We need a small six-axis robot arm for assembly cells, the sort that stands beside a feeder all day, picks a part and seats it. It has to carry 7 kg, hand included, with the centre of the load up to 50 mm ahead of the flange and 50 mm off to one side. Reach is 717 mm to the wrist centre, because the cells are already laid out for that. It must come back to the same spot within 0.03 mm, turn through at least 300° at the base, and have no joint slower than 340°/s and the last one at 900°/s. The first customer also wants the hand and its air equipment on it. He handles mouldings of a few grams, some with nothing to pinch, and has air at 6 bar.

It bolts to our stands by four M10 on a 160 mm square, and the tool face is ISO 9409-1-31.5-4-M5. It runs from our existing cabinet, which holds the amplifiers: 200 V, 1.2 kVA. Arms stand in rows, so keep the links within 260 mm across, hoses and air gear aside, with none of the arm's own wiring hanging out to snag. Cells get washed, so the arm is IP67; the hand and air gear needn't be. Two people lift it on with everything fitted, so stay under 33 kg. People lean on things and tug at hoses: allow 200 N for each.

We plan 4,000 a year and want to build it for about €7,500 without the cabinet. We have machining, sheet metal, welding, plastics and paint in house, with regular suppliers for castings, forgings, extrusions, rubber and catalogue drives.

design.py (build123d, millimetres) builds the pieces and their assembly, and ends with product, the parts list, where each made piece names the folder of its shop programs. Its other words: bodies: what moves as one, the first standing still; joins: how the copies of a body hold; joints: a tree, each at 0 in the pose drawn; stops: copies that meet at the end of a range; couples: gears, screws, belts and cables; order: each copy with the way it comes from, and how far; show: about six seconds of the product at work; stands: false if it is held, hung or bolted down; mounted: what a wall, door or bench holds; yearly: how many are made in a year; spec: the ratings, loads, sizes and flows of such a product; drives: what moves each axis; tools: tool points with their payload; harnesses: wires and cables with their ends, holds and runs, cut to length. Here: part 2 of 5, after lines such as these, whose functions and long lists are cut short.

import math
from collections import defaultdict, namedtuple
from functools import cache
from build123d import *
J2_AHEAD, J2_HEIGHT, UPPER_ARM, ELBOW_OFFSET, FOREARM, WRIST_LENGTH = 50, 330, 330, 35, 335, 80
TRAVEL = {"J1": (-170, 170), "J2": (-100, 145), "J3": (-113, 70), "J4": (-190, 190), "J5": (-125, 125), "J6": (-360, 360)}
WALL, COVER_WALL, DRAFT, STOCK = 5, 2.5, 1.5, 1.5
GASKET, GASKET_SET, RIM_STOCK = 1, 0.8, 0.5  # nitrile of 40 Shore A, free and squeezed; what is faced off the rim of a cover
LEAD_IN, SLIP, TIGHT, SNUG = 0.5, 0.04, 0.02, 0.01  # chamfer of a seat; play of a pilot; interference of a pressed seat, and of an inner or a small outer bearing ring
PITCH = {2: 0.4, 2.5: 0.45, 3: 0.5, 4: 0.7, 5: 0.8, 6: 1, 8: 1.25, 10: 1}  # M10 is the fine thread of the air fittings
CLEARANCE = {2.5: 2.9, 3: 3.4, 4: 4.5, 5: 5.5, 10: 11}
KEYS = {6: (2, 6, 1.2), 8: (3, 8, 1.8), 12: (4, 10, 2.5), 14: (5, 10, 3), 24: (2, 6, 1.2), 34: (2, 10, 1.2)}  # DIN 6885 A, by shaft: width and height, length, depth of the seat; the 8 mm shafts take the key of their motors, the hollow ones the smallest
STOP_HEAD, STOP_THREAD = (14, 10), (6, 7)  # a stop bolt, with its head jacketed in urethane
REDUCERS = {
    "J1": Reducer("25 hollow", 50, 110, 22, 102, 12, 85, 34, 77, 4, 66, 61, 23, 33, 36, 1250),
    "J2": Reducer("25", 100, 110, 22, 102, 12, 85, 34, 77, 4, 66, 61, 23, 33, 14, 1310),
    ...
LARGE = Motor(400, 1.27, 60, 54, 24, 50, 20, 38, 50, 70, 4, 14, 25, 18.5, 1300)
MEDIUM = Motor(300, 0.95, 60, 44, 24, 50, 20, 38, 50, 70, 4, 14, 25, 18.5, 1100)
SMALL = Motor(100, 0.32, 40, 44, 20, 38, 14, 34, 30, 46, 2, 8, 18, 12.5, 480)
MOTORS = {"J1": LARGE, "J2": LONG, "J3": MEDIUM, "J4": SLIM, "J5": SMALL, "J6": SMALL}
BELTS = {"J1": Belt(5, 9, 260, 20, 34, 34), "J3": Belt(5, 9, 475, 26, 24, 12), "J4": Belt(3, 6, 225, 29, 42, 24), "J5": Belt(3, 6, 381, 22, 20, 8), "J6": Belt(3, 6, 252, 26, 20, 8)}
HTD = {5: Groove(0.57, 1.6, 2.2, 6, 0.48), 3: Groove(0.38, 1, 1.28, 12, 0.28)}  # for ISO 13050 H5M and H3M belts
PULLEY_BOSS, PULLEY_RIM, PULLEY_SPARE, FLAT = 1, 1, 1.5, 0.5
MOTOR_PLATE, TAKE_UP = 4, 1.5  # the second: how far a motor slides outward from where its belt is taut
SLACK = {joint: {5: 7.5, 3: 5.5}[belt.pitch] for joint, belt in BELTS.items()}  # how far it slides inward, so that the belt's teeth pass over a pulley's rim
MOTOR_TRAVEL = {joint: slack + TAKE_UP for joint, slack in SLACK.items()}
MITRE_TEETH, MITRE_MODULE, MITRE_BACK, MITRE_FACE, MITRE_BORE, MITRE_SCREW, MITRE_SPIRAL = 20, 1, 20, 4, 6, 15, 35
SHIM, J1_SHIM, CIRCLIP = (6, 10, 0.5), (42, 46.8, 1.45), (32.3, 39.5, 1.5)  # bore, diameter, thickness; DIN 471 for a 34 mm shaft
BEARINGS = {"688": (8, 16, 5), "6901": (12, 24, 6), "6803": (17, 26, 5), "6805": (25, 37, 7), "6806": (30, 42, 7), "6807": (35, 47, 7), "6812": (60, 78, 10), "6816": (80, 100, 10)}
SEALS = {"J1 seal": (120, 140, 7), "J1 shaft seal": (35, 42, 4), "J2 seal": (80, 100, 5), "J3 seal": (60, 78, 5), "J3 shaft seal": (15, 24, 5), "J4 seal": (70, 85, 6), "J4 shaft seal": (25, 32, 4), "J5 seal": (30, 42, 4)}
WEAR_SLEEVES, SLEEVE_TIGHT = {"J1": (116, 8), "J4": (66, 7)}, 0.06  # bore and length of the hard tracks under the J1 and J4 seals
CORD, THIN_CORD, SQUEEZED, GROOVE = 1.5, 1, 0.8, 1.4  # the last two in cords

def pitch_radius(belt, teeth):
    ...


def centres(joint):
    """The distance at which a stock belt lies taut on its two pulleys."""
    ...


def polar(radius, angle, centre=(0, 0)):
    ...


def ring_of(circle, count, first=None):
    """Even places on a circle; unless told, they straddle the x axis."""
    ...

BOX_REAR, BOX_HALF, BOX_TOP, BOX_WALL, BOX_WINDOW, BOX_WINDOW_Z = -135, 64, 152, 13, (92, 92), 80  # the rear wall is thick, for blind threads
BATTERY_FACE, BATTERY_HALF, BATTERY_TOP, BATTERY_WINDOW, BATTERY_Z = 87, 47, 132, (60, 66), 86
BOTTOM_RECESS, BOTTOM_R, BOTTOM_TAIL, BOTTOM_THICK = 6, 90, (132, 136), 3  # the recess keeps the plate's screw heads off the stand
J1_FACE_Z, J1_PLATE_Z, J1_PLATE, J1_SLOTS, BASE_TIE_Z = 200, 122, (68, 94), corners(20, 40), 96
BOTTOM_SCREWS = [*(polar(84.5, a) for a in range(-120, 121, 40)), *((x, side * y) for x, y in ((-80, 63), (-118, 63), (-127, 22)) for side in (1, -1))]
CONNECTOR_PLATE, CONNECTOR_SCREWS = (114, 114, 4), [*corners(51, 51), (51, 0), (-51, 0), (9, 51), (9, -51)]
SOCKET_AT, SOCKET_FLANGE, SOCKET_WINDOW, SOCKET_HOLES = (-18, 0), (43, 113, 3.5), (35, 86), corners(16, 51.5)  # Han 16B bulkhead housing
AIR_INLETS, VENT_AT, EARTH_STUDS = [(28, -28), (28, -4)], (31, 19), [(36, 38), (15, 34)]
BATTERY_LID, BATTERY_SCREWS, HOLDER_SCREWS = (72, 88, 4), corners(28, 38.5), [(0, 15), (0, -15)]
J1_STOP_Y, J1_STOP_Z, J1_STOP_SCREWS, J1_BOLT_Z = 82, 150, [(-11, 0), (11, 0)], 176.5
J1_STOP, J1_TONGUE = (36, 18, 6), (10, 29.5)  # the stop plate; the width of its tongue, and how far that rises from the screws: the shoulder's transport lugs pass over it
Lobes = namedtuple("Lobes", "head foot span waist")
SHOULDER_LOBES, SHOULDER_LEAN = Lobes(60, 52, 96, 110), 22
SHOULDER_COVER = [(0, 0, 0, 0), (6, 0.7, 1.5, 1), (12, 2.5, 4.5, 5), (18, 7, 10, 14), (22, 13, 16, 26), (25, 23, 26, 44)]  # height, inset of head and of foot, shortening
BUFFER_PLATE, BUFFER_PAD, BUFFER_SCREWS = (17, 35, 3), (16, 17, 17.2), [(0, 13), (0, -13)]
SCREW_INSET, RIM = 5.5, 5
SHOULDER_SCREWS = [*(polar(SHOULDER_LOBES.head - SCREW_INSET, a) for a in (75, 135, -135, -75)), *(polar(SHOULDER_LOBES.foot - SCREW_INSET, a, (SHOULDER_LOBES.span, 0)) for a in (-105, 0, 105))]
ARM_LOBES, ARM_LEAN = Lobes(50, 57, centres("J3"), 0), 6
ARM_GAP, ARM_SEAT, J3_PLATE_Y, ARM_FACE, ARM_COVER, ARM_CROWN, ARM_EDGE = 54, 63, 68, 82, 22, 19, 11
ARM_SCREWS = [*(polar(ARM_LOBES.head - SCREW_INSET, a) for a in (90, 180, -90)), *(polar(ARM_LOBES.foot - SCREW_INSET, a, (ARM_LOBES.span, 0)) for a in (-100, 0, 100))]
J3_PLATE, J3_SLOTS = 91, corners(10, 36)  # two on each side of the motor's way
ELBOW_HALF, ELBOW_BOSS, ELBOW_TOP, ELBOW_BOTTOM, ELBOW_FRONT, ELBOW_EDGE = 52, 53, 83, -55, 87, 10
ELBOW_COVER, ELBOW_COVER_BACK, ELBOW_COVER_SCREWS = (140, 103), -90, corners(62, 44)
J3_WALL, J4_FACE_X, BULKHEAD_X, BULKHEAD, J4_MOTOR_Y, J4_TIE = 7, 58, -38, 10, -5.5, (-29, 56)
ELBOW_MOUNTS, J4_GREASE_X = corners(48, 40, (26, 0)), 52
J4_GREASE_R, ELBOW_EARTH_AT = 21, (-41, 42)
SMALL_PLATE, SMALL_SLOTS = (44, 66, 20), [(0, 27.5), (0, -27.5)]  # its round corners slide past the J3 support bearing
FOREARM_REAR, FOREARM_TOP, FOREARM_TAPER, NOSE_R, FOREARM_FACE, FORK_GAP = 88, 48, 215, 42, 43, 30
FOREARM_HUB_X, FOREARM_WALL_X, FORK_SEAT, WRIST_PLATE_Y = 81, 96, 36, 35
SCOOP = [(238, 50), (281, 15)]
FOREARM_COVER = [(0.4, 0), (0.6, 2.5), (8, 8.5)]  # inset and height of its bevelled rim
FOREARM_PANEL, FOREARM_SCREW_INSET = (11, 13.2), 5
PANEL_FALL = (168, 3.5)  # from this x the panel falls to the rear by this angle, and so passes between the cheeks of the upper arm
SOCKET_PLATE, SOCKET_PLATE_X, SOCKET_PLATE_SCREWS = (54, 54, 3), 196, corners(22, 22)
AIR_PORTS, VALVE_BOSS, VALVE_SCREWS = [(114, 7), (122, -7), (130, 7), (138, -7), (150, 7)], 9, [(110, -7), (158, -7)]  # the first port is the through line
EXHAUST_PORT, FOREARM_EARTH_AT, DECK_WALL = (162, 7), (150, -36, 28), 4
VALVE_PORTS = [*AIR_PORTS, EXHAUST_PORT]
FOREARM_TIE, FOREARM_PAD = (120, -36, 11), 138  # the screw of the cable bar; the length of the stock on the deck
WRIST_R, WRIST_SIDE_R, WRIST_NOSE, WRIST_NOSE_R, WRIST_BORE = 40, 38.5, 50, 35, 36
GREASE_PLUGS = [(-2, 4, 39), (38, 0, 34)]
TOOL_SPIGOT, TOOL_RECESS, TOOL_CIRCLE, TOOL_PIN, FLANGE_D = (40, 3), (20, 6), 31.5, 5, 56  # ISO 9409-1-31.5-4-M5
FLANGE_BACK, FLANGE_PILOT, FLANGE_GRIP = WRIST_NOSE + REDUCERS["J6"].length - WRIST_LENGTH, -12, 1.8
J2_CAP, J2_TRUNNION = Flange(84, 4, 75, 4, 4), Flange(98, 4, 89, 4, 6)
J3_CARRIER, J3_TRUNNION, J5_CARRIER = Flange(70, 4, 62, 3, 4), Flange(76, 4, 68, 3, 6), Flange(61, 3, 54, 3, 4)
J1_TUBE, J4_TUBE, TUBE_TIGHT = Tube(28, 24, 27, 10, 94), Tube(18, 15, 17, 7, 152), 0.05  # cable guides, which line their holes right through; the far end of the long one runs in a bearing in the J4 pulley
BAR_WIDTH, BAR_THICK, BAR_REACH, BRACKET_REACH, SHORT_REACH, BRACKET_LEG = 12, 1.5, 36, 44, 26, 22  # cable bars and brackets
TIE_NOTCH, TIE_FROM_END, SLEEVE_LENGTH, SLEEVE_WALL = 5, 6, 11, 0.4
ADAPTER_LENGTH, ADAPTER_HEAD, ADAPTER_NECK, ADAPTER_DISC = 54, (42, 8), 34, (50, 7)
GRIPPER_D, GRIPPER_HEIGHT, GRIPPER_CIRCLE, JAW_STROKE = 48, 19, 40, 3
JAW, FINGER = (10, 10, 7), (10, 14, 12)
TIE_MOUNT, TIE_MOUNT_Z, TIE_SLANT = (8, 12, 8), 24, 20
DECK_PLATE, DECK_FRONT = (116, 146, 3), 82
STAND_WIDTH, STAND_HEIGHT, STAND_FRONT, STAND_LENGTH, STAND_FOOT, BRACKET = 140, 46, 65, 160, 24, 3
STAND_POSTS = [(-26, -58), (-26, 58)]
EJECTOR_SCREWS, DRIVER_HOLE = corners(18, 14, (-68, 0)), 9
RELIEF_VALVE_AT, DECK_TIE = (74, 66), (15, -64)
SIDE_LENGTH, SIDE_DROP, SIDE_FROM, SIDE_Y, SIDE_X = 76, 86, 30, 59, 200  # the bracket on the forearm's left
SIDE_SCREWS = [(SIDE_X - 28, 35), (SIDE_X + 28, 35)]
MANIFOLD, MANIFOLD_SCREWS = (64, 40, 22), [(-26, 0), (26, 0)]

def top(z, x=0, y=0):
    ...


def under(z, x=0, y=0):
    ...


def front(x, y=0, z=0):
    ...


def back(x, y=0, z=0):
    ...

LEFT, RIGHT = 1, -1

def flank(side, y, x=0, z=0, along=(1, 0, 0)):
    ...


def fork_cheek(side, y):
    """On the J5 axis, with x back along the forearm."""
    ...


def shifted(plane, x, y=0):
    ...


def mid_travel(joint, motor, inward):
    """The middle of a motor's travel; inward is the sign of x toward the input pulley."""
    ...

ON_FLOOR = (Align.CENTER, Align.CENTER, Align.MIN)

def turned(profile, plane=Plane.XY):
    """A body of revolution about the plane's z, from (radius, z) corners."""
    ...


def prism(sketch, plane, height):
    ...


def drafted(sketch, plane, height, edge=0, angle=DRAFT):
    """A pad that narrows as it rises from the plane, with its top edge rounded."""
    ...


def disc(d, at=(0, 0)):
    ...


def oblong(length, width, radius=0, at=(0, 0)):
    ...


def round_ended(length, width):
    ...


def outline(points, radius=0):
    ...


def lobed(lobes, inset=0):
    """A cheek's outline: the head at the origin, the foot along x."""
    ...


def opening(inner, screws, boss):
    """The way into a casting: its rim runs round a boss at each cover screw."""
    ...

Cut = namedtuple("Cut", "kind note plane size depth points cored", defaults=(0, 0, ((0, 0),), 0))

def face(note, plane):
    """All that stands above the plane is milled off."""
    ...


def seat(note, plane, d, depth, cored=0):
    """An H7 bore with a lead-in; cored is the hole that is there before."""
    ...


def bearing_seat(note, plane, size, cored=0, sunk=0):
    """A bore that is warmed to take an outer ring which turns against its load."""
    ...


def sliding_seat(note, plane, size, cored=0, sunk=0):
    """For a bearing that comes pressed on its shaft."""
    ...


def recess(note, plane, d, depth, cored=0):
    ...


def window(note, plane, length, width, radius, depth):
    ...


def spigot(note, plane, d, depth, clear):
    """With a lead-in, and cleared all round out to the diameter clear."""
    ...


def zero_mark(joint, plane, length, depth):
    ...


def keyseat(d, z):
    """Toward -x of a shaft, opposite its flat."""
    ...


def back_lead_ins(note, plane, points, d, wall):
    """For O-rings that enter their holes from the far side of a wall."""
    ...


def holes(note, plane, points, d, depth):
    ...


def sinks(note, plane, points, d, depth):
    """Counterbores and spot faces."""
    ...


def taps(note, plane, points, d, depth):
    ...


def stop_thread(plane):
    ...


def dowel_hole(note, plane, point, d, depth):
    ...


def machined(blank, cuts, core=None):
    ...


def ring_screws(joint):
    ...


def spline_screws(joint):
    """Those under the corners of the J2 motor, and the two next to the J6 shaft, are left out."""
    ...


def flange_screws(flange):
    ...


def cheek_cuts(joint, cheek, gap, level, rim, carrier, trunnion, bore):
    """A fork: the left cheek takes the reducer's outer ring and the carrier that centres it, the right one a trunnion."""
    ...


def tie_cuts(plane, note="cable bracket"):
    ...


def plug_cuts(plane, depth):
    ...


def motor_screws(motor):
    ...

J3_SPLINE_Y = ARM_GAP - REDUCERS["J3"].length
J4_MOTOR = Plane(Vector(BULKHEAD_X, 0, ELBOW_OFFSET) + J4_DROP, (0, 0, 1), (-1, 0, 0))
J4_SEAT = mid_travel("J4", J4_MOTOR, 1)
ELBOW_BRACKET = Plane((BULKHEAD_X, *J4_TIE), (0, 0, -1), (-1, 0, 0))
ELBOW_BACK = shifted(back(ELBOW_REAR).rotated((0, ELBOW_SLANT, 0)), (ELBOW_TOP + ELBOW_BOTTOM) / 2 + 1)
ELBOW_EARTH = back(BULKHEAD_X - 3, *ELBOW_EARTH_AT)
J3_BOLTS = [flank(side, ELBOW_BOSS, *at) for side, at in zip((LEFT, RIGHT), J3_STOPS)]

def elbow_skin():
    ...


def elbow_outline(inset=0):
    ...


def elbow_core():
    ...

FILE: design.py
def elbow_cuts():
    j3, j4, axis = REDUCERS["J3"], REDUCERS["J4"], (0, ELBOW_OFFSET)
    seal, bearing = SEALS["J4 seal"], BEARINGS["6805"]
    return [
        face("left boss", flank(LEFT, ELBOW_BOSS)),
        face("right boss", flank(RIGHT, ELBOW_BOSS)),
        face("equipment face", top(ELBOW_TOP)),
        face("front", front(ELBOW_FRONT)),
        face("cover face", ELBOW_BACK),
        recess("room for the J3 outer ring", flank(LEFT, ELBOW_BOSS), j3.ring + 1.5, j3.ring_height, 62),
        seat("J3 circular spline", flank(LEFT, ELBOW_BOSS - j3.ring_height), j3.spline, ELBOW_BOSS - j3.ring_height - J3_SPLINE_Y),
        recess("room for the input's end screw", flank(LEFT, J3_SPLINE_Y), 16, 4.5),
        holes("J3 circular spline", flank(LEFT, J3_SPLINE_Y), spline_screws("J3"), CLEARANCE[j3.screw], J3_WALL + 2),
        bearing_seat("J3 support bearing and seal", flank(RIGHT, ELBOW_BOSS), "6812", 68, SEALS["J3 seal"][2]),
        sinks("screw seats", flank(RIGHT, J3_WALL - J3_SPLINE_Y + 2), spline_screws("J3"), 7, 2),
        taps("equipment", top(ELBOW_TOP), ELBOW_MOUNTS, 4, 8.5),
        seat("J4 seal", front(ELBOW_FRONT, *axis), *seal[1:], 72),
        seat("J4 outer ring", front(ELBOW_FRONT - seal[2], *axis), j4.ring, ELBOW_FRONT - seal[2] - J4_FACE_X, 26),
        sliding_seat("front input bearing", front(J4_FACE_X, *axis), "6805", 26),
        recess("hollow shaft", front(J4_FACE_X - bearing[2], *axis), 32, 6, 26),
        taps("J4 outer ring", front(J4_FACE_X, *axis), ring_screws("J4"), j4.screw, 8.5),
        taps("cover", ELBOW_BACK, ELBOW_COVER_SCREWS, 4, 9),
        window("J4 motor plate", J4_SEAT.offset(8), SMALL_PLATE[0] + 1 + MOTOR_TRAVEL["J4"], SMALL_PLATE[1] + 1, 13, 8),
        taps("J4 motor plate", J4_MOTOR, SMALL_SLOTS, 4, BULKHEAD + 2),
        recess("bearing face", back(BULKHEAD_X - 2, *axis), 46, 2),
        sliding_seat("rear input bearing", back(BULKHEAD_X, *axis), "6805"),
        recess("hollow shaft", back(BULKHEAD_X + bearing[2], *axis), 32, 4),
        window("cable bracket", shifted(ELBOW_BRACKET, 20).offset(8), 56, 14, 5.5, 8),
        taps("cable bracket", ELBOW_BRACKET, [(0, 0)], 4, BULKHEAD + 2),
        sinks("earth screw", ELBOW_EARTH.offset(2), [(0, 0)], 11, 2),
        taps("earth screw", ELBOW_EARTH, [(0, 0)], 4, 8),
        *plug_cuts(top(ELBOW_TOP, J4_GREASE_X), ELBOW_TOP - ELBOW_OFFSET - J4_GREASE_R),
        holes("grease way", front(J4_FACE_X, *axis), [(J4_GREASE_R, 0)], 2.5, J4_FACE_X - J4_GREASE_X),
        *map(stop_thread, J3_BOLTS),
        zero_mark("J3", flank(RIGHT, ELBOW_BOSS, ARM_LOBES.head + 2), 10, 2),
        zero_mark("J4", top(ELBOW_TOP, ELBOW_FRONT - 1.5), 7, 1),
    ]


def make_elbow():
    return machined(elbow_skin(), elbow_cuts(), elbow_core())


# ---- Forearm
J4_SPLINE_X = J4_FACE_X + REDUCERS["J4"].length
J5_MOTOR, J6_MOTOR = shifted(fork_cheek(LEFT, WRIST_PLATE_Y), centres("J5")), shifted(fork_cheek(RIGHT, WRIST_PLATE_Y), centres("J6"))
FOREARM_BAR, FOREARM_EARTH = (flank(RIGHT, y, x, z, (0, 0, 1)) for x, z, y in (FOREARM_TIE, FOREARM_EARTH_AT))
FOREARM_SCREWS = [
    *(polar(NOSE_R - FOREARM_SCREW_INSET, a) for a in (90, 180, -90)),
    *((FOREARM - x, side * (FOREARM_TOP - FOREARM_SCREW_INSET)) for x in (FOREARM_REAR + 12, FOREARM_TAPER) for side in (1, -1)),
]
FOREARM_DECK, DECK_SCREWS = top(FOREARM_TOP), [*((SOCKET_PLATE_X + x, y) for x, y in SOCKET_PLATE_SCREWS), *SIDE_SCREWS]


def forearm_outline(inset=0, rear=FOREARM_REAR):
    """The forearm from the side, about J5: round at the nose, swelling gently to its full height."""
    nose, half, swell, end = NOSE_R - inset, FOREARM_TOP - inset, FOREARM - FOREARM_TAPER, FOREARM - rear - inset
    meet = polar(nose, 90 + 2 * math.degrees(math.atan((half - nose) / swell)))
    with BuildSketch() as sketch:
        with BuildLine():
            Line((end, half), (swell, half))
            TangentArc((swell, half), meet, tangent=(-1, 0))
            mirror(about=Plane.XZ)
            ThreePointArc(meet, (-nose, 0), (meet[0], -meet[1]))
            Line((end, half), (end, -half))
        make_face()
    return sketch.sketch


def scoop(wall=0):
    """The gap of the fork, in which the wrist swings back."""
    edge = [(x - 1.5 * wall, z) for x, z in SCOOP]
    points = [(FOREARM + 60, 70), (edge[0][0], 70), *edge, *((x, -z) for x, z in edge[::-1]), (edge[0][0], -70), (FOREARM + 60, -70)]
    half = FORK_GAP + 0.5 + wall
    return prism(outline(points, 6), Plane.XZ.offset(-half), 2 * half)


def nose_way(wall=0):
    """The scallops in the cheeks that the wrist's nose swings into."""
    r, end = WRIST_NOSE_R + 0.8 + wall, TRAVEL["J5"][1]
    with BuildPart() as way:
        add(prism(outline([(0, 0), *(polar(-90, a) for a in (end, 45, -45, -end))]), fork_cheek(LEFT, -r), 2 * r))
        for angle in (end, -end):
            add(prism(disc(2 * r), front(FOREARM).rotated((0, angle, 0)), 90))
        add(prism(disc(2 * (NOSE_R + 0.3 - wall)), fork_cheek(LEFT, -50), 100), mode=Mode.SUBTRACT)
    return way.part


@cache
def forearm_skin():
    with BuildPart() as forearm:
        add(drafted(forearm_outline(-0.8, FOREARM_REAR - STOCK), fork_cheek(LEFT, 0), FOREARM_FACE + STOCK, angle=1))
        add(drafted(oblong(FOREARM_PAD, 6, 1.5, (FOREARM_REAR + FOREARM_PAD / 2, FOREARM_TOP - 0.8)), Plane.XZ, FOREARM_FACE - 3, angle=1))
        mirror(about=Plane.XZ)
        add([scoop(), nose_way()], mode=Mode.SUBTRACT)
        add(prism(disc(SEALS["J4 seal"][0] + 4), back(FOREARM_REAR), FOREARM_REAR - FOREARM_HUB_X + STOCK))
        add(prism(disc(REDUCERS["J5"].ring - 2), fork_cheek(LEFT, FORK_GAP - STOCK), 3))
    return forearm.part


def forearm_opening():
    return opening(forearm_outline(DECK_WALL, FOREARM_WALL_X + STOCK - DECK_WALL), FOREARM_SCREWS, FOREARM_SCREW_INSET - 0.5)


@cache
def forearm_core():
    reach = FOREARM_FACE + 10
    with BuildPart() as room:
        add(prism(forearm_opening(), fork_cheek(LEFT, -reach), 2 * reach))
        add([scoop(4), nose_way(3)], mode=Mode.SUBTRACT)
        for side, motor in ((LEFT, J5_MOTOR), (RIGHT, J6_MOTOR)):
            add(prism(disc(2 * NOSE_R - 2), fork_cheek(side, FORK_GAP), FORK_SEAT + STOCK - FORK_GAP), mode=Mode.SUBTRACT)
            add(prism(disc(REDUCERS["J5"].pilot - 4), fork_cheek(side, FORK_GAP - 5), 15))
            for x, y in SMALL_SLOTS:
                add(prism(oblong(14, 28, 4, (x, math.copysign(36, y))), motor.offset(STOCK), -15), mode=Mode.SUBTRACT)
        for x, y in DECK_SCREWS:
            add(prism(disc(11), top(FOREARM_TOP, x, y), -12), mode=Mode.SUBTRACT)
        for boss in (FOREARM_BAR, FOREARM_EARTH):
            add(prism(oblong(18, 11, 5, (-3.5, 0)), boss.offset(-0.5), -11), mode=Mode.SUBTRACT)
            add(prism(disc(10), boss.offset(STOCK), -4), mode=Mode.SUBTRACT)
    return room.part


def forearm_cuts():
    gear, hub, cuts = REDUCERS["J4"], FOREARM_HUB_X, []
    for joint, side, motor in (("J5", LEFT, J5_MOTOR), ("J6", RIGHT, J6_MOTOR)):
        cuts += [
            face("cover face", fork_cheek(side, FOREARM_FACE)),
            taps("cover", fork_cheek(side, FOREARM_FACE), FOREARM_SCREWS, 3, 7),
            window("motor plate", mid_travel(joint, motor, -1).offset(2), SMALL_PLATE[0] + 1 + MOTOR_TRAVEL[joint], SMALL_PLATE[1] + 1, 5.5, 2),
            taps("motor plate", motor, SMALL_SLOTS, 4, 8.5),
            window("screw seats of J4", flank(side, FOREARM_FACE, FOREARM_WALL_X + 8), 16, 74, 7.5, FOREARM_FACE + 1),
        ]
    return cuts + [
        *cheek_cuts("J5", fork_cheek, FORK_GAP, FORK_SEAT, FOREARM_FACE, J5_CARRIER, J5_CARRIER, REDUCERS["J5"].pilot),
        *tie_cuts(FOREARM_BAR),
        *tie_cuts(FOREARM_EARTH, "earth screw"),
        face("hub", back(hub)),
        spigot("J4 wear sleeve", back(hub), WEAR_SLEEVES["J4"][0] + SLEEVE_TIGHT, FOREARM_REAR - hub, 134),
        seat("J4 circular spline", back(hub), gear.spline, J4_SPLINE_X - hub),
        seat("shaft seal", back(J4_SPLINE_X), *SEALS["J4 shaft seal"][1:]),
        recess("end of the hollow shaft", back(J4_SPLINE_X + 4), 27, 1),
        seat("guide tube", back(J4_SPLINE_X + 5), J4_TUBE.seat, J4_TUBE.seat_length),
        holes("J4 circular spline", back(J4_SPLINE_X), spline_screws("J4"), CLEARANCE[gear.screw], 13),
        face("deck", FOREARM_DECK),
        window("tool socket", top(FOREARM_TOP, SOCKET_PLATE_X), 28, 34, 7.5, 6),
        taps("socket plate", top(FOREARM_TOP, SOCKET_PLATE_X), SOCKET_PLATE_SCREWS, 3, 7),
        taps("equipment", FOREARM_DECK, SIDE_SCREWS, 3, 7),
        holes("air ports", FOREARM_DECK, VALVE_PORTS, VALVE_BOSS, 5),
        back_lead_ins("air ports", FOREARM_DECK, VALVE_PORTS, VALVE_BOSS, DECK_WALL),
        holes("valve block", FOREARM_DECK, VALVE_SCREWS, CLEARANCE[3], 5),
        zero_mark("J4", top(FOREARM_TOP, FOREARM_REAR + 1.5), 7, 1),
        zero_mark("J5", top(NOSE_R + 1, FOREARM, -FORK_GAP - 2.5).rotated((0, 0, 90)), 7, 2),
    ]


def make_forearm():
    return machined(forearm_skin(), forearm_cuts(), forearm_core())


# ---- Wrist
J5_SPLINE_Y, WRIST_LEFT, WRIST_RIGHT = FORK_GAP - REDUCERS["J5"].length, FORK_GAP - REDUCERS["J5"].ring_height - 0.5, FORK_GAP - 1


@cache
def wrist_skin():
    with BuildPart() as wrist:
        add(prism(disc(2 * WRIST_NOSE_R), Plane((22, 0, 0), (0, 1, 0), (1, 0, 0)), WRIST_NOSE + STOCK - 22))
        add(turned([(0, -WRIST_RIGHT - STOCK), (WRIST_SIDE_R - 1, -WRIST_RIGHT - STOCK), (WRIST_SIDE_R, -3), (WRIST_R, 0), (WRIST_R - 0.5, WRIST_LEFT + STOCK), (0, WRIST_LEFT + STOCK)], flank(LEFT, 0, along=(-1, 0, 0))))
        for side, y, r in ((LEFT, WRIST_LEFT, WRIST_R - 2), (RIGHT, WRIST_RIGHT, WRIST_R - 3)):
            add(turned([(0, y + STOCK), (r, y + STOCK), (r + 1, y + 22), (0, y + 22)], flank(side, 0, along=(-1, 0, 0))), mode=Mode.SUBTRACT)
    return wrist.part


@cache
def wrist_core():
    with BuildPart() as room:
        add(prism(disc(WRIST_BORE), flank(LEFT, -45), 80))
        add(turned([(0, 0), (9, 0), (9, 36), (15, 36), (15, WRIST_NOSE + 10), (0, WRIST_NOSE + 10)], front(0)))
    return room.part


def wrist_cuts():
    j5, j6 = REDUCERS["J5"], REDUCERS["J6"]
    cuts = [
        recess("room for the left cheek", flank(LEFT, WRIST_NOSE_R + 1), 2 * NOSE_R + 2, WRIST_NOSE_R + 1 - WRIST_RIGHT, 60),
        recess("room for the J5 outer ring", flank(LEFT, WRIST_RIGHT), j5.ring + 1, WRIST_RIGHT - WRIST_LEFT, 34),
        seat("J5 circular spline", flank(LEFT, WRIST_LEFT), j5.spline, WRIST_LEFT - J5_SPLINE_Y, 34),
        holes("J5 circular spline", flank(LEFT, J5_SPLINE_Y), spline_screws("J5"), CLEARANCE[j5.screw], 15),
        recess("room for the right cheek", flank(RIGHT, WRIST_NOSE_R + 1), 2 * NOSE_R + 2, WRIST_NOSE_R + 1 - WRIST_RIGHT, 34),
        bearing_seat("J5 support bearing and seal", flank(RIGHT, WRIST_RIGHT), "6806", 34, SEALS["J5 seal"][2]),
        sinks("J5 circular spline", flank(RIGHT, WRIST_RIGHT), spline_screws("J5"), 6.5, WRIST_RIGHT - 2),
        face("nose", front(WRIST_NOSE)),
        seat("J6 carrier flange", front(WRIST_NOSE), 44, 4, 28),
        recess("grease room", front(WRIST_NOSE - 4), 33, 12, 18),
        seat("J6 carrier", front(WRIST_NOSE - 16), 22, 21),
        taps("J6 outer ring", front(WRIST_NOSE), ring_screws("J6"), j6.screw, 5.8),
        zero_mark("J5", top(WRIST_SIDE_R, 0, 2 - WRIST_RIGHT).rotated((0, 0, 90)), 7, 2),
        zero_mark("J6", top(WRIST_NOSE_R + 0.5, WRIST_NOSE - 1.5), 7, 1.5),
    ]
    for x, y, z in GREASE_PLUGS:
        cuts += [sinks("grease plug", top(z + 2, x, y), [(0, 0)], 10, 2), *plug_cuts(top(z, x, y), z - 15)]
    return cuts


def make_wrist():
    return machined(wrist_skin(), wrist_cuts(), wrist_core())


# ---- Die-cast covers: the outside less the room. Each screw sits in a notch that is open to the rim.
COVER_SEAT, FOREARM_COVER_SEAT = 8, 3.5


def notch(point, toward, width, plane, height):
    """A round-ended slot from a screw outward, wider at its top."""
    with BuildSketch() as sketch:
        with Locations(Location(point, toward)):
            with Locations((8, 0)):
                SlotCenterToCenter(16, width)
    return drafted(sketch.sketch, plane, height, angle=-2)


def cover_halves(outside, room, screws, size, seat_height):
    """The solid that the cavity forms and the one that the core forms."""
    rim = outside.faces().sort_by(Axis.Z)[0].outer_wire()
    ways = [rim.closest_points(Vertex(*p, 0))[0] - Vector(p) for p in screws]
    ways = [math.degrees(math.atan2(way.Y, way.X)) for way in ways]
    with BuildPart() as solid:
        add(outside)
        for point, way in zip(screws, ways):
            add(notch(point, way, 2 * size + 0.4, top(seat_height), 50), mode=Mode.SUBTRACT)
            add(drafted(disc(CLEARANCE[size], point), Plane.XY, seat_height, angle=-2), mode=Mode.SUBTRACT)
    with BuildPart() as hollow:
        add(room)
        for point, way in zip(screws, ways):
            add(notch(point, way, 2 * size + 4, top(-1), 60), mode=Mode.SUBTRACT)
    return solid.part, hollow.part


def shell(outside, room):
    with BuildPart() as cover:
        add(outside)
        add(room, mode=Mode.SUBTRACT)
    return cover.part

@cache
def shoulder_cover_halves():
    """Fullest over J2, and falling away toward the skirt."""
    head, foot, span, waist = SHOULDER_LOBES
    bodies = []
    for wall in (0, COVER_WALL):
        with BuildPart() as body:
            sections = []
            for k, (height, a, b, shorter) in enumerate(SHOULDER_COVER):
                inward, down = polar(wall, 80 * k / (len(SHOULDER_COVER) - 1))
                sections.append(top(height - down) * lobed(Lobes(head - a, foot - b, span - shorter, waist + a), inward))
            loft(sections)
        bodies.append(body.part)
    return cover_halves(*bodies, SHOULDER_SCREWS, 4, COVER_SEAT - 2)


@cache
def arm_cover_halves():
    bodies = [drafted(lobed(ARM_LOBES, wall), Plane.XY, ARM_COVER - wall, ARM_CROWN - wall, 2) for wall in (0, COVER_WALL)]
    return cover_halves(*bodies, ARM_SCREWS, 4, COVER_SEAT)


@cache
def forearm_cover_halves():
    bodies = []
    for rows, wall in ((FOREARM_COVER, 0), ([(3, 0), (3.2, 1.5), (9, 6.3)], 2.2)):
        with BuildPart() as body:
            loft([top(height) * forearm_outline(inset) for inset, height in rows], ruled=True)
            add(drafted(forearm_outline(FOREARM_PANEL[0] + wall), top(rows[-1][1]), FOREARM_PANEL[1] - FOREARM_COVER[-1][1], 2.5, 20))
            split(bisect_by=top(FOREARM_PANEL[1] - wall, FOREARM - PANEL_FALL[0]).rotated((0, PANEL_FALL[1], 0)), keep=Keep.BOTTOM)
        bodies.append(body.part)
    return cover_halves(*bodies, FOREARM_SCREWS, 3, FOREARM_COVER_SEAT)


@cache
def elbow_cover_halves():
    """Deepest where the harness turns into J4."""
    bodies = []
    for wall in (0, COVER_WALL):
        crown = Plane(ELBOW_BACK.location.inverse() * back(ELBOW_COVER_BACK + wall).location)
        with BuildPart() as body:
            add(drafted(elbow_outline(wall), Plane.XY, 60, angle=2))
            split(bisect_by=crown, keep=Keep.BOTTOM)
            split(bisect_by=top(12, ELBOW_COVER[0] / 2).rotated((0, 35, 0)).offset(-wall), keep=Keep.BOTTOM)
            fillet(body.edges().sort_by(Axis.Z)[-1], 45 - wall)
            fillet([e for e in body.edges() if e.bounding_box().min.Z > 1 and (abs(e.center().Y) > 1 or abs(e.center().X) > ELBOW_COVER[0] / 2 - 6)], 9 - wall)
        bodies.append(body.part)
    return cover_halves(*bodies, ELBOW_COVER_SCREWS, 4, COVER_SEAT)


def make_shoulder_cover():
    return shell(*shoulder_cover_halves())


def make_arm_cover():
    return shell(*arm_cover_halves())


def make_forearm_cover():
    return shell(*forearm_cover_halves())


def make_elbow_cover():
    return shell(*elbow_cover_halves())


# ---- Turned pieces but for flange and adapter. Steps are (diameter, from, to) along z, which runs into the joint from the face of its cheek or reducer.
Round = namedtuple("Round", "outside inside cuts", defaults=((), ()))
EDGE = 0.3


def contour(steps, way):
    """The (radius, z) corners of a stepped outside (way 1) or bore (way -1), with a chamfer on each open edge."""
    points = []
    for k, (d, *ends) in enumerate(steps):
        for z, other, inward in zip(ends, (k - 1, k + 1), (1, -1)):
            drop = way * (d - steps[other][0]) / 2 if 0 <= other < len(steps) else 1
            edge = min(EDGE, drop / 2)
            points += [(d / 2 - way * edge, z), (d / 2, z + inward * edge)][::inward] if drop > 0 else [(d / 2, z)]
    return points


def lathed(shape):
    outside = contour(shape.outside, 1)
    inside = contour(shape.inside, -1) or [(0, outside[0][1]), (0, outside[-1][1])]
    return machined(turned(outside + inside[::-1]), shape.cuts)


def flat(step):
    """The flat on a shaft's step, toward x."""
    d, start, end = step
    return Cut("flat", "flat", front(round(d) / 2 - FLAT, 0, (start + end) / 2), (end - start, 16), FLAT)


# The pilots that are sealed in a cheek: diameter, and the middle of the O-ring.
PILOT_RINGS = {
    "J2 cap": (REDUCERS["J2"].pilot, -5), "J2 trunnion": (BEARINGS["6816"][0], -5), "J3 carrier": (REDUCERS["J3"].pilot, -5),
    "J3 trunnion": (BEARINGS["6812"][0], -5), "J5 carrier": (REDUCERS["J5"].pilot, -3.3), "J5 trunnion": (REDUCERS["J5"].pilot, -3.3),
}
PILOT_NOSE, NOSE_RING, TRUNNION_WALL, LINER_WALL = 3, 1.4, 2.5, 1
OIL_PLUGS = {"J2": [(0, 0), (26, 0)], "J3": ring_of(45, 2, 0)}  # to fill and to drain


def sealed_pilot(piece, allowance, start, end):
    (d, z), half = PILOT_RINGS[piece], GROOVE * CORD / 2
    return [(d + allowance, start, z - half), (d - 2 * SQUEEZED * CORD, z - half, z + half), (d + allowance, z + half, end)]


def reducer_pilot(piece, level):
    """It goes on through the cheek into the reducer, where a second, thin O-ring seals it."""
    d, half = PILOT_RINGS[piece][0], GROOVE * THIN_CORD / 2
    return [*sealed_pilot(piece, -SLIP, level, NOSE_RING - half), (d - 2 * SQUEEZED * THIN_CORD, NOSE_RING - half, NOSE_RING + half), (d - SLIP, NOSE_RING + half, PILOT_NOSE)]


def carrier(flange, joint, boss, outer, inner, bearing, seal=0, cuts=()):
    """Centres a reducer in its cheek, and holds the two bearings of its input; seal is the room for a lip seal beyond the inner one."""
    _, seat_d, width = BEARINGS[bearing]
    level = {"J3": ARM_GAP - ARM_SEAT, "J5": FORK_GAP - FORK_SEAT}[joint]
    outside = [(boss, outer, level - flange.thick), (flange.d, level - flange.thick, level), *reducer_pilot(f"{joint} carrier", level), (boss, PILOT_NOSE, inner + seal)]
    return Round(outside, [(seat_d - SNUG, outer, outer + width), (seat_d - 3, outer + width, inner - width), (seat_d - SNUG, inner - width, inner + seal)], [flange_holes(flange, level), *cuts])


def oil_ways(joint):
    return [taps("oil plugs", under(-13), OIL_PLUGS[joint], 5, 6.5), holes("oil ways", under(-13), OIL_PLUGS[joint], CLEARANCE[3], 13.5 + PILOT_NOSE)]


def flange_holes(flange, level):
    return holes("flange screws", under(level - flange.thick), flange_screws(flange), CLEARANCE[flange.screw], flange.thick + 0.5)


def trunnion(flange, piece):
    """It slides into its bearing, which so floats along the axis."""
    return Round([(flange.d, -13, -9), *sealed_pilot(piece, -SLIP / 2, -9, 16)], [(PILOT_RINGS[piece][0] - 2 * TRUNNION_WALL, -13, 16)], [flange_holes(flange, -9)])


def liner(joint):
    """Keeps the harness off a trunnion: a collar covers the inner edge, and a bead snaps over the outer one."""
    d = PILOT_RINGS[f"{joint} trunnion"][0] - 2 * TRUNNION_WALL
    return Round([(d + 0.6, -15, -13), (d - 0.1, -13, 16), (d + 4, 16, 17.5)], [(d - 2 * LINER_WALL, -15, 17.5)])


def guide_tube(tube, journal=0):
    """Pressed in at one end; journal is the length that slides into a bearing at the other."""
    steps = [(tube.seat + TUBE_TIGHT, 0, tube.seat_length), (tube.d, tube.seat_length, tube.length - journal)]
    return Round(steps + [(tube.seat - SLIP / 2, tube.length - journal, tube.length)] * bool(journal), [(tube.bore, 0, tube.length)])


def input_shaft(steps, joint, screw, key_at):
    """Pulley or gear, keyed on the first step; the wave generator on the last, under an end screw."""
    gear, (d, start, _) = REDUCERS[joint], steps[0]
    hub = (gear.bore - SLIP / 2, gear.wave_from, gear.wave_to - EDGE)
    return Round([*steps, hub], (), [flat((d, start, start + 9.5)), keyseat(round(d), key_at), flat(hub), taps("end screw", top(hub[2]), [(0, 0)], screw, 2.6 * screw + 0.5)])


PULLEY_KEYS = {"J1": 62, "J3": -31, "J4": -100.5, "J5": -17.5, "J6": -17.5}  # along their shafts
ADAPTER_DISC_Z = ADAPTER_LENGTH - ADAPTER_DISC[1]
ADAPTER_FLAT = flank(LEFT, ADAPTER_NECK / 2 - 1, 0, TIE_MOUNT_Z, (0, 0, 1))  # on the neck, where the hoses clear the forearm with the wrist folded back
TOOL_SCREWS, TOOL_PIN_AT, GRIPPER_SCREWS = ring_of(TOOL_CIRCLE, 4), (TOOL_CIRCLE / 2, 0), ring_of(GRIPPER_CIRCLE, 2, 0)
ROUNDS = {
    "J1 hollow shaft": Round([(35 + SNUG, -7, 0), (38.5, 0, 23), (36 + 2 * TIGHT, 23, 34.5), (35 + SNUG, 34.5, 42), (35 - SLIP, 42, 56), (34 - SLIP / 2, 56, 68.5), (CIRCLIP[0], 68.5, 70.1), (34 - SLIP / 2, 70.1, 72.5)], [(29, -7, 72.5)],
                             [flat((36, 23, 34.5)), keyseat(34, PULLEY_KEYS["J1"])]),
    "J4 hollow shaft": Round([(24 - SLIP / 2, -105, -95.5), (25 + SNUG, -95.5, -89), (24.5, -89, -7), (25 + SNUG, -7, 0), (28.5, 0, 19), (26 + 2 * TIGHT, 19, 26), (25 + SNUG, 26, 31.5)], [(J4_TUBE.d + 2, -105, 31.5)],
                             [flat((24, -105, -97)), keyseat(24, PULLEY_KEYS["J4"]), flat((26, 19, 26))]),
    "J3 input shaft": input_shaft([(12 + SNUG, -38, 10), (15 - SLIP / 2, 10, 20)], "J3", 4, PULLEY_KEYS["J3"]),
    "J5 input shaft": input_shaft([(8 + SNUG / 2, -23, 7), (10, 7, 11)], "J5", 3, PULLEY_KEYS["J5"]),
    "J6 input shaft": input_shaft([(MITRE_BORE - SLIP / 2, -41, -29.3), (8 + SNUG / 2, -29.3, 2.5), (10, 2.5, 11)], "J6", 3, MITRE_SCREW - WRIST_NOSE),
    "J6 cross shaft": Round([(8 + SNUG / 2, -23, 9.3), (MITRE_BORE - SLIP / 2, 9.3, 21)], (), [flat((8, -23, -13.5)), flat((MITRE_BORE, 11.5, 21)), keyseat(8, PULLEY_KEYS["J6"]), keyseat(MITRE_BORE, FORK_GAP - MITRE_SCREW)]),
    "J2 cap": Round([(J2_CAP.d, -13, -9), *reducer_pilot("J2 cap", -9)], (), [flange_holes(J2_CAP, -9), *oil_ways("J2")]),
    "J2 liner": liner("J2"),
    "J3 liner": liner("J3"),
    **{f"{joint} wear sleeve": Round([(SEALS[f"{joint} seal"][0] - SLIP, 0, length)], [(bore, 0, length)]) for joint, (bore, length) in WEAR_SLEEVES.items()},
    "J2 trunnion": trunnion(J2_TRUNNION, "J2 trunnion"),
    "J3 trunnion": trunnion(J3_TRUNNION, "J3 trunnion"),
    "J3 carrier": carrier(J3_CARRIER, "J3", 32, -25, 10, "6901", SEALS["J3 shaft seal"][2] + 0.5, oil_ways("J3")),
    "J5 carrier": carrier(J5_CARRIER, "J5", 24, -13, 7, "688"),
    "J5 trunnion": Round([(24, -13, -9), (J5_CARRIER.d, -9, -6), *sealed_pilot("J5 trunnion", -SLIP, -6, -0.5), (30 - SLIP / 2, -0.5, 12)], [(16 - SNUG, -13, -8), (13, -8, 4.5), (16 - SNUG, 4.5, 12)], [flange_holes(J5_CARRIER, -6)]),
    "J6 carrier": Round([(22 - SLIP, -29.5, -4), (44 - SLIP, -4, 0), (REDUCERS["J6"].pilot - SLIP, 0, 2.5)], [(16 - SNUG, -29.5, -24.5), (13, -24.5, -2.5), (16 - SNUG, -2.5, 2.5)], [holes("grease ways", top(2.5), ring_of(28, 2), 2.5, 7)]),
    "Tool flange": Round([(REDUCERS["J6"].cup + 2 - SLIP, FLANGE_PILOT, FLANGE_BACK), (FLANGE_D, FLANGE_BACK, -TOOL_SPIGOT[1]), (TOOL_SPIGOT[0], -TOOL_SPIGOT[1], 0)], (), [
        seat("tool recess", top(0), *TOOL_RECESS),
        taps("tool screws", top(0), TOOL_SCREWS, 5, 8.2),
        dowel_hole("tool pin", top(0), TOOL_PIN_AT, TOOL_PIN, 7),
        sinks("J6 circular spline", top(-TOOL_SPIGOT[1]), spline_screws("J6"), 6, -TOOL_SPIGOT[1] - FLANGE_BACK - FLANGE_GRIP),
        holes("J6 circular spline", top(FLANGE_BACK + FLANGE_GRIP), spline_screws("J6"), CLEARANCE[3], FLANGE_GRIP + 0.5),
        zero_mark("J6", top(-TOOL_SPIGOT[1], FLANGE_D / 2 + 1), 5, 4),
        sinks("room for the input's end screw and washer", under(FLANGE_PILOT), [(0, 0)], 12, 4)]),
    "Hand adapter": Round([(TOOL_RECESS[0] - SLIP, -4, 0), (ADAPTER_HEAD[0], 0, ADAPTER_HEAD[1]), (ADAPTER_NECK, ADAPTER_HEAD[1], ADAPTER_DISC_Z), (ADAPTER_DISC[0], ADAPTER_DISC_Z, ADAPTER_LENGTH)], (), [
        seat("gripper pilot", top(ADAPTER_LENGTH), 14, 2.5),
        sinks("tool screws", top(ADAPTER_LENGTH), TOOL_SCREWS, 9.5, ADAPTER_LENGTH - 5),
        taps("gripper", top(ADAPTER_LENGTH), GRIPPER_SCREWS, 3, 8),
        holes("tool screws", top(5), TOOL_SCREWS, CLEARANCE[5], 5.5),
        dowel_hole("tool pin", under(0), TOOL_PIN_AT, TOOL_PIN, 7),
        Cut("flat", "flat for the tie mount", ADAPTER_FLAT, (TIE_MOUNT[1], 16), 1),
        taps("tie mount", ADAPTER_FLAT, [(0, 0)], 3, 7)]),
    "J1 guide tube": guide_tube(J1_TUBE),
    "J4 guide tube": guide_tube(J4_TUBE, 9),
}


def make_j1_hollow_shaft():
    return lathed(ROUNDS["J1 hollow shaft"])


def make_j4_hollow_shaft():
    return lathed(ROUNDS["J4 hollow shaft"])


def make_j3_input_shaft():
    return lathed(ROUNDS["J3 input shaft"])


def make_j5_input_shaft():
    return lathed(ROUNDS["J5 input shaft"])


def make_j6_input_shaft():
    return lathed(ROUNDS["J6 input shaft"])


def make_j6_cross_shaft():
    return lathed(ROUNDS["J6 cross shaft"])


def make_j2_cap():
    return lathed(ROUNDS["J2 cap"])


def make_j2_trunnion():
    return lathed(ROUNDS["J2 trunnion"])


def make_j3_trunnion():
    return lathed(ROUNDS["J3 trunnion"])


def make_j2_liner():
    return lathed(ROUNDS["J2 liner"])


def make_j3_liner():
    return lathed(ROUNDS["J3 liner"])


def make_j1_wear_sleeve():
    return lathed(ROUNDS["J1 wear sleeve"])


def make_j4_wear_sleeve():
    return lathed(ROUNDS["J4 wear sleeve"])


def make_j3_carrier():
    return lathed(ROUNDS["J3 carrier"])


def make_j5_carrier():
    return lathed(ROUNDS["J5 carrier"])


def make_j5_trunnion():
    return lathed(ROUNDS["J5 trunnion"])


def make_j6_carrier():
    return lathed(ROUNDS["J6 carrier"])


def make_tool_flange():
    return lathed(ROUNDS["Tool flange"])


def make_hand_adapter():
    return lathed(ROUNDS["Hand adapter"])


def make_j1_guide_tube():
    return lathed(ROUNDS["J1 guide tube"])


def make_j4_guide_tube():
    return lathed(ROUNDS["J4 guide tube"])


# ---- Pulleys. Each has one rim; the two of a belt face each other. A key carries the torque; a set screw, or deep in the base a circlip, keeps the pulley on.
Pulley = namedtuple("Pulley", "belt teeth bore boss", defaults=(PULLEY_BOSS,))
PULLEY_NAMES = {"J1": ("J1 motor pulley", "J1 pulley"), "J3": ("J3 motor pulley", "J3 pulley"), "J4": ("J4 motor pulley", "J4 pulley"), "J5": ("J5 motor pulley", "Small pulley"), "J6": ("J6 motor pulley", "Small pulley")}
PULLEYS = {
    **{names[0]: Pulley(BELTS[joint], BELTS[joint].motor_teeth, MOTORS[joint].shaft_d) for joint, names in PULLEY_NAMES.items()},
    **{names[1]: Pulley(BELTS[joint], BELTS[joint].input_teeth, BELTS[joint].input_bore, 6 if joint == "J4" else PULLEY_BOSS) for joint, names in PULLEY_NAMES.items()},
}


def tip_radius(belt, teeth):
    return round(pitch_radius(belt, teeth) - HTD[belt.pitch][0], 2)


def set_screw_of(pulley):
    """Its thread, and its height on the pulley: in the hub if there is one, else among the teeth."""
    among_teeth = pulley.boss + PULLEY_RIM + (pulley.belt.width + PULLEY_SPARE) / 2
    return 4 if pulley.belt.pitch == 5 else 3, (pulley.boss + PULLEY_BOSS) / 2 if pulley.boss > PULLEY_BOSS else among_teeth


def pulley_blank(pulley):
    tip, rim = tip_radius(pulley.belt, pulley.teeth), pulley.boss + PULLEY_RIM
    end, (screw, z), r = rim + pulley.belt.width + PULLEY_SPARE, set_screw_of(pulley), tip
    outside = [(pulley.bore + {8: 2.5, 12: 3, 14: 7}.get(pulley.bore, 4), 0, PULLEY_BOSS), (round(2 * tip + 4), pulley.boss, rim), (2 * tip, rim, end)]
    inside = [(pulley.bore, 0, end)]
    if pulley is PULLEYS["J4 pulley"]:
        (_, d, width), r = BEARINGS["6803"], pulley.bore / 2 + 5
        outside.insert(1, (2 * r, PULLEY_BOSS, pulley.boss))
        inside = [(pulley.bore, 0, end - width), (d - SNUG, end - width, end)]
    return Round(outside, inside, [] if pulley is PULLEYS["J1 pulley"] else [taps("set screw", front(r, 0, z), [(0, 0)], screw, r - pulley.bore / 2 + 1.5)])


def keyway_size(bore):
    """Its width, and how far its floor lies from the axis."""
    width, _, depth = KEYS[bore]
    return width, bore / 2 - depth + width + 0.2


def keyway(bore):
    width, reach = keyway_size(bore)
    return prism(oblong(reach, width, 0, (-reach / 2, 0)), top(-30), 60)


def groove_flank(pulley, cutter=0):
    """One side of the groove on x: the floor's middle, both ends of the flank, and the end of the tip's radius. With a cutter's radius, the path of its centre."""
    form, tip = HTD[pulley.belt.pitch], tip_radius(pulley.belt, pulley.teeth)
    centre, along, across = Vector(tip - form.depth + form.root, 0), Vector(polar(1, form.flare)), Vector(polar(1, form.flare + 90))
    foot = centre + across * (form.root + form.tip)
    rise = math.sqrt((tip - form.tip) ** 2 - foot.dot(across) ** 2) - foot.dot(along)
    start, crest = centre + across * (form.root - cutter), (foot + along * rise).normalized() * (tip + cutter)
    return [(p.X, p.Y) for p in (centre - Vector(form.root - cutter, 0), start, start + along * rise, crest)]


def toothed(pulley):
    form, tip = HTD[pulley.belt.pitch], tip_radius(pulley.belt, pulley.teeth)
    floor, start, end, crest = groove_flank(pulley)
    with BuildSketch() as groove:
        with BuildLine():
            Line(start, end)
            RadiusArc(end, crest, -form.tip)
            Polyline(crest, (tip + 1, crest[1]), (tip + 1, 0))
            mirror(about=Plane.XZ)
            ThreePointArc(start, floor, (start[0], -start[1]))
        make_face()
    with BuildPart() as wheel:
        add(lathed(pulley_blank(pulley)))
        with BuildSketch(top(pulley.boss + PULLEY_RIM)):
            with PolarLocations(0, pulley.teeth):
                add(groove.sketch)
        extrude(amount=pulley.belt.width + PULLEY_SPARE, mode=Mode.SUBTRACT)
        add(keyway(pulley.bore), mode=Mode.SUBTRACT)
    return wheel.part


def make_j1_motor_pulley():
    return toothed(PULLEYS["J1 motor pulley"])


def make_j3_motor_pulley():
    return toothed(PULLEYS["J3 motor pulley"])


def make_j1_pulley():
    return toothed(PULLEYS["J1 pulley"])


def make_j3_pulley():
    return toothed(PULLEYS["J3 pulley"])


def make_j4_motor_pulley():
    return toothed(PULLEYS["J4 motor pulley"])


def make_j4_pulley():
    return toothed(PULLEYS["J4 pulley"])


def make_small_pulley():
    return toothed(PULLEYS["Small pulley"])


def make_j5_motor_pulley():
    return toothed(PULLEYS["J5 motor pulley"])


def make_j6_motor_pulley():
    return toothed(PULLEYS["J6 motor pulley"])


# ---- Flat pieces and gaskets
def cut_out(blank, thick, *patterns, windows=(), slots=(), travel=0):
    """A blank with patterns of (diameter, places), windows, and slots for tensioning a belt."""
    with BuildPart() as plate:
        with BuildSketch():
            add(blank)
            for d, points in patterns:
                with Locations(*points):
                    Circle(d / 2, mode=Mode.SUBTRACT)
            for shape in windows:
                add(shape, mode=Mode.SUBTRACT)
            if slots:
                with Locations(*slots):
                    SlotCenterToCenter(travel, CLEARANCE[4], mode=Mode.SUBTRACT)
        extrude(amount=thick)
    return plate.part


SOCKET_SCREWS = [(x + SOCKET_AT[0], y + SOCKET_AT[1]) for x, y in SOCKET_HOLES]
# Tapped holes in sheet: diameter, pitch, places.
SHEET_THREADS = {
    "J1 motor plate": [(4, PITCH[4], motor_screws(LARGE))],
    "J3 motor plate": [(4, PITCH[4], motor_screws(MEDIUM))],
    "Small motor plate": [(4, PITCH[4], motor_screws(SMALL))],
    "Connector plate": [(4, PITCH[4], SOCKET_SCREWS + EARTH_STUDS), (12, 1, [*AIR_INLETS, VENT_AT])],
    "Battery lid": [(3, PITCH[3], HOLDER_SCREWS)],
    "Socket plate": [(16, 1, [(0, 0)])],
    "Deck plate": [(3, PITCH[3], [RELIEF_VALVE_AT])],
}


def threaded(name):
    return [(d, points) for d, _, points in SHEET_THREADS[name]]


def motor_plate(name, blank, motor, slots, travel):
    """Its slots are alike at both ends, so it fits either way round."""
    return cut_out(blank, MOTOR_PLATE, (motor.pilot + 0.3, [(0, 0)]), *threaded(name), slots=slots, travel=travel)


def make_j1_motor_plate():
    return motor_plate("J1 motor plate", oblong(*J1_PLATE, 6), LARGE, J1_SLOTS, 2 * SLACK["J1"])


def make_j3_motor_plate():
    return motor_plate("J3 motor plate", disc(J3_PLATE), MEDIUM, J3_SLOTS, MOTOR_TRAVEL["J3"])


def make_small_motor_plate():
    return motor_plate("Small motor plate", oblong(*SMALL_PLATE), SMALL, SMALL_SLOTS, 2 * SLACK["J4"])


def bottom_outline(inset=0):
    length, width = BOTTOM_TAIL
    with BuildSketch() as sketch:
        Circle(BOTTOM_R - inset)
        add(oblong(length - inset, width - 2 * inset, 10, ((inset - length) / 2, 0)))
    return sketch.sketch


def make_bottom_plate():
    return cut_out(bottom_outline(), BOTTOM_THICK, (CLEARANCE[3], BOTTOM_SCREWS))


def make_connector_plate():
    return cut_out(oblong(*CONNECTOR_PLATE[:2], 6), CONNECTOR_PLATE[2], (CLEARANCE[4], CONNECTOR_SCREWS), *threaded("Connector plate"), windows=[oblong(*SOCKET_WINDOW, 2, SOCKET_AT)])


def make_battery_lid():
    return cut_out(oblong(*BATTERY_LID[:2], 8), BATTERY_LID[2], (CLEARANCE[3], BATTERY_SCREWS), *threaded("Battery lid"))


def make_socket_plate():
    return cut_out(oblong(*SOCKET_PLATE[:2], 3), SOCKET_PLATE[2], (CLEARANCE[3], SOCKET_PLATE_SCREWS), *threaded("Socket plate"))


def make_j1_stop_plate():
    (length, width, thick), (tongue, rise) = J1_STOP, J1_TONGUE
    side = [(length / 2, -width / 2), (length / 2, width / 2 - 2), (tongue / 2, width), (tongue / 2, rise)]
    return cut_out(outline([*side, *((-x, y) for x, y in side[::-1])], 2), thick, (CLEARANCE[5], J1_STOP_SCREWS))


def make_deck_plate():
    length, width, thick = DECK_PLATE
    return cut_out(oblong(length, width, 4, (DECK_FRONT - length / 2, 0)), thick, (CLEARANCE[4], ELBOW_MOUNTS + STAND_POSTS), (11, [(J4_GREASE_X, 0)]), *threaded("Deck plate"), windows=[oblong(3.5, 7, 1, (DECK_TIE[0] + x, DECK_TIE[1])) for x in (-5, 5)])


def gasket(outer, inner, screws, d):
    """Its holes grip the screws, which keeps it in place while the cover goes on."""
    return cut_out(outer, GASKET, (d, screws), windows=[opening(inner, screws, d / 2 + 3.5)])


def make_shoulder_gasket():
    return gasket(lobed(SHOULDER_LOBES, 0.3), lobed(SHOULDER_LOBES, RIM), SHOULDER_SCREWS, 4)


def make_arm_gasket():
    return gasket(lobed(ARM_LOBES, 0.3), lobed(ARM_LOBES, RIM), ARM_SCREWS, 4)


def make_elbow_gasket():
    return gasket(elbow_outline(0.3), elbow_outline(RIM), ELBOW_COVER_SCREWS, 4)


def make_forearm_gasket():
    return gasket(forearm_outline(0.3), forearm_outline(4), FOREARM_SCREWS, 3)


def make_bottom_gasket():
    return gasket(bottom_outline(), bottom_outline(8), BOTTOM_SCREWS, 3)


def make_connector_gasket():
    return gasket(oblong(*CONNECTOR_PLATE[:2], 5), oblong(*BOX_WINDOW, 10), CONNECTOR_SCREWS, 4)


def make_robot_socket_gasket():
    return cut_out(oblong(*SOCKET_FLANGE[:2], 4), GASKET, (4, SOCKET_HOLES), windows=[oblong(*SOCKET_WINDOW, 2)])


def make_battery_gasket():
    return gasket(oblong(*BATTERY_LID[:2], 8), oblong(*BATTERY_WINDOW, 5.5), BATTERY_SCREWS, 3)


def make_socket_gasket():
    return gasket(oblong(*SOCKET_PLATE[:2], 3), oblong(34, 34, 7.5), SOCKET_PLATE_SCREWS, 3)


# ---- Bent pieces
def folded(points, thick, width):
    """A strip along a path of (x, z) corners through the middle of the sheet; the inner bend radius is one thickness."""
    with BuildPart() as strip:
        with BuildSketch(Plane.XZ):
            with BuildLine() as path:
                FilletPolyline(*points, radius=1.5 * thick)
            trace(path.edges(), thick)
        extrude(amount=width / 2, both=True)
    return strip.part


def tie_notches(plane):
    """A waist that keeps the cable tie from slipping off."""
    return [prism(disc(TIE_NOTCH, (0, side * BAR_WIDTH / 2)), plane.offset(-3), 6) for side in (1, -1)]


def make_cable_bar():
    with BuildPart() as bar:
        add(cut_out(oblong(BAR_REACH + 13, BAR_WIDTH, 2, (BAR_REACH / 2, 0)), BAR_THICK, (CLEARANCE[4], [(0, 0)]), windows=[oblong(3, 6, 1, (BAR_REACH - 7, 0))]))
        add(tie_notches(top(0, BAR_REACH)), mode=Mode.SUBTRACT)
    return bar.part


def bracket_path(reach):
    return [(-6, BAR_THICK / 2), (reach - BAR_THICK / 2, BAR_THICK / 2), (reach - BAR_THICK / 2, BRACKET_LEG)]


def cable_bracket(reach):
    with BuildPart() as bracket:
        add(folded(bracket_path(reach), BAR_THICK, BAR_WIDTH))
        Hole(CLEARANCE[4] / 2)
        add(tie_notches(front(reach, 0, BRACKET_LEG - TIE_FROM_END)), mode=Mode.SUBTRACT)
    return bracket.part


def make_cable_bracket():
    return cable_bracket(BRACKET_REACH)


def make_short_cable_bracket():
    return cable_bracket(SHORT_REACH)


STAND_PATH = [(STAND_FRONT - STAND_LENGTH, STAND_HEIGHT - BRACKET / 2), (STAND_FRONT - BRACKET / 2, STAND_HEIGHT - BRACKET / 2), (STAND_FRONT - BRACKET / 2, BRACKET / 2), (STAND_FRONT - STAND_FOOT, BRACKET / 2)]
SIDE_PATH = [(SIDE_FROM, BRACKET / 2), (SIDE_Y + BRACKET / 2, BRACKET / 2), (SIDE_Y + BRACKET / 2, -SIDE_DROP)]


def make_stand():
    with BuildPart() as stand:
        add(folded(STAND_PATH, BRACKET, STAND_WIDTH))
        with Locations(*EJECTOR_SCREWS, *STAND_POSTS):
            Hole(CLEARANCE[4] / 2, STAND_HEIGHT)
        with Locations(*ELBOW_MOUNTS[1:3]):  # for the driver
            Hole(DRIVER_HOLE / 2, STAND_HEIGHT)
    return stand.part


def make_side_bracket():
    """Its x points to the robot's left."""
    with BuildPart() as bracket:
        add(folded(SIDE_PATH, BRACKET, SIDE_LENGTH))
        with Locations(*((y, SIDE_X - x) for x, y in SIDE_SCREWS)):
            Hole(CLEARANCE[3] / 2)
        with Locations(*(front(SIDE_Y, x, z - FOREARM_TOP) for x, z in MANIFOLD_SCREWS)):
            Hole(3 / 2, 2 * BRACKET)
    return bracket.part


FINGER_KEY, FINGER_SINK, FINGER_EDGE = 0.6, 7, 1.5


def make_finger():
    """Keyed on its jaw by a groove."""
    length, width, height = FINGER
    with BuildPart() as finger:
        add(prism(oblong(length, width, FINGER_EDGE), Plane.XY, height))
        Box(length, JAW[1] + 0.1, FINGER_KEY, align=ON_FLOOR, mode=Mode.SUBTRACT)
        with Locations(top(height)):
            CounterBoreHole(CLEARANCE[3] / 2, 3, FINGER_SINK)
    return finger.part


# ---- Bought parts
def tube_of(bore, d, start, end):
    return turned([(bore / 2, start), (d / 2, start), (d / 2, end), (bore / 2, end)])


def keyed(profile, key, depth):
    """A screw: its profile, with a hexagon socket in its top."""
    with BuildPart() as screw:
        add(turned(profile))
        with BuildSketch(top(profile[-1][1])):
            RegularPolygon(key / 2, 6, major_radius=False)
        extrude(amount=-depth, mode=Mode.SUBTRACT)
    return screw.part

def make_screw(standard, d, length):
    shank = [(0, -length), (0.38 * d, -length), (d / 2, 0.12 * d - length), (d / 2, 0)]
    if standard == "ISO4026":
        return keyed([*shank, (0, 0)], d / 2, d / 2)
    if standard == "ISO7380":
        return keyed([*shank, (0.95 * d, 0), (0.95 * d, 0.1 * d), (0.75 * d, 0.35 * d), (0.4 * d, 0.55 * d), (0, 0.55 * d)], {3: 2, 4: 2.5, 5: 3}[d], 0.35 * d)
    head, key = {3: (2.75, 2.5), 4: (3.5, 3), 5: (4.25, 4)}[d]
    return keyed([*shank, (head, 0), (head, 0.9 * d), (head - 0.1 * d, d), (0, d)], key, 0.55 * d)


WASHERS = {3: (3.2, 9, 0.8), 4: (4.3, 12, 1), 5: (5.5, 18, 2)}


def make_washer(d):
    bore, outside, thick = WASHERS[d]
    return tube_of(bore, outside, 0, thick)


SEALING_WASHER = (3.2, 7, 0.5)


def make_sealing_washer():
    return tube_of(*SEALING_WASHER[:2], 0, SEALING_WASHER[2])


def make_stop_bolt():
    (d, length), (head, height) = STOP_THREAD, STOP_HEAD
    return keyed([(0, -length), (d / 2 - 0.6, -length), (d / 2, 0.6 - length), (d / 2, 0), (head / 2, 0), (head / 2, height - 0.5), (head / 2 - 0.5, height), (0, height)], 5, 4)


def make_j2_buffer():
    with BuildPart() as buffer:
        add(cut_out(oblong(*BUFFER_PLATE[:2], 3.5), BUFFER_PLATE[2], (CLEARANCE[4], BUFFER_SCREWS)))
        add(drafted(oblong(*BUFFER_PAD[:2], 3), Plane.XY, BUFFER_PAD[2], 1.5, 3))
    return buffer.part


def make_key(width, length):
    return prism(round_ended(length, width), Plane.XY, width)


def make_shim():
    return tube_of(*SHIM[:2], 0, SHIM[2])


def make_j1_shim():
    return tube_of(*J1_SHIM[:2], 0, J1_SHIM[2])


def make_circlip():
    bore, d, thick = CIRCLIP
    return cut_out(disc(d), thick, (bore, [(0, 0)]), (2, [polar((bore + d) / 4, a) for a in (12, -12)]), windows=[oblong(d, 3, 0, (d / 2, 0))])


def make_dowel():
    return lathed(Round([(TOOL_PIN, 0, 12)]))


def make_bearing_ring(size, outer):
    bore, d, width = BEARINGS[size]
    back_r, race, ball = (d if outer else bore) / 2, bore / 2 + 0.16 * (d - bore) + 0.1 * outer, width / 4
    return turned([(back_r, 0), (race, 0), (race, width / 2 - ball), (race + ball, width / 2), (race, width / 2 + ball), (race, width), (back_r, width)])


def make_seal(name):
    """A case with a lip that lies on the shaft."""
    bore, d, width = SEALS[name]
    lip, case = bore / 2, d / 2
    return turned([(case, 0), (case, width), (lip + 1, width), (lip - 0.1, 1.2), (lip + 0.9, 0.6), (lip + 1.8, width - 1), (case - 1, width - 1), (case - 1, 0)])


def make_o_ring(bore, cord):
    with BuildPart() as ring:
        Torus((bore + cord) / 2, cord / 2)
    return ring.part


RING_TAPPED = ("J2", "J3", "J5")


def raceway(gear, gap):
    """The vee of the crossed roller bearing."""
    r, middle = gear.spline / 2 + 0.5 + gap, (gear.ring_height + 5) / 2
    return [(r, 5), (r, middle - 1.5), (r + 1.5, middle), (r, middle + 1.5), (r, gear.ring_height)]
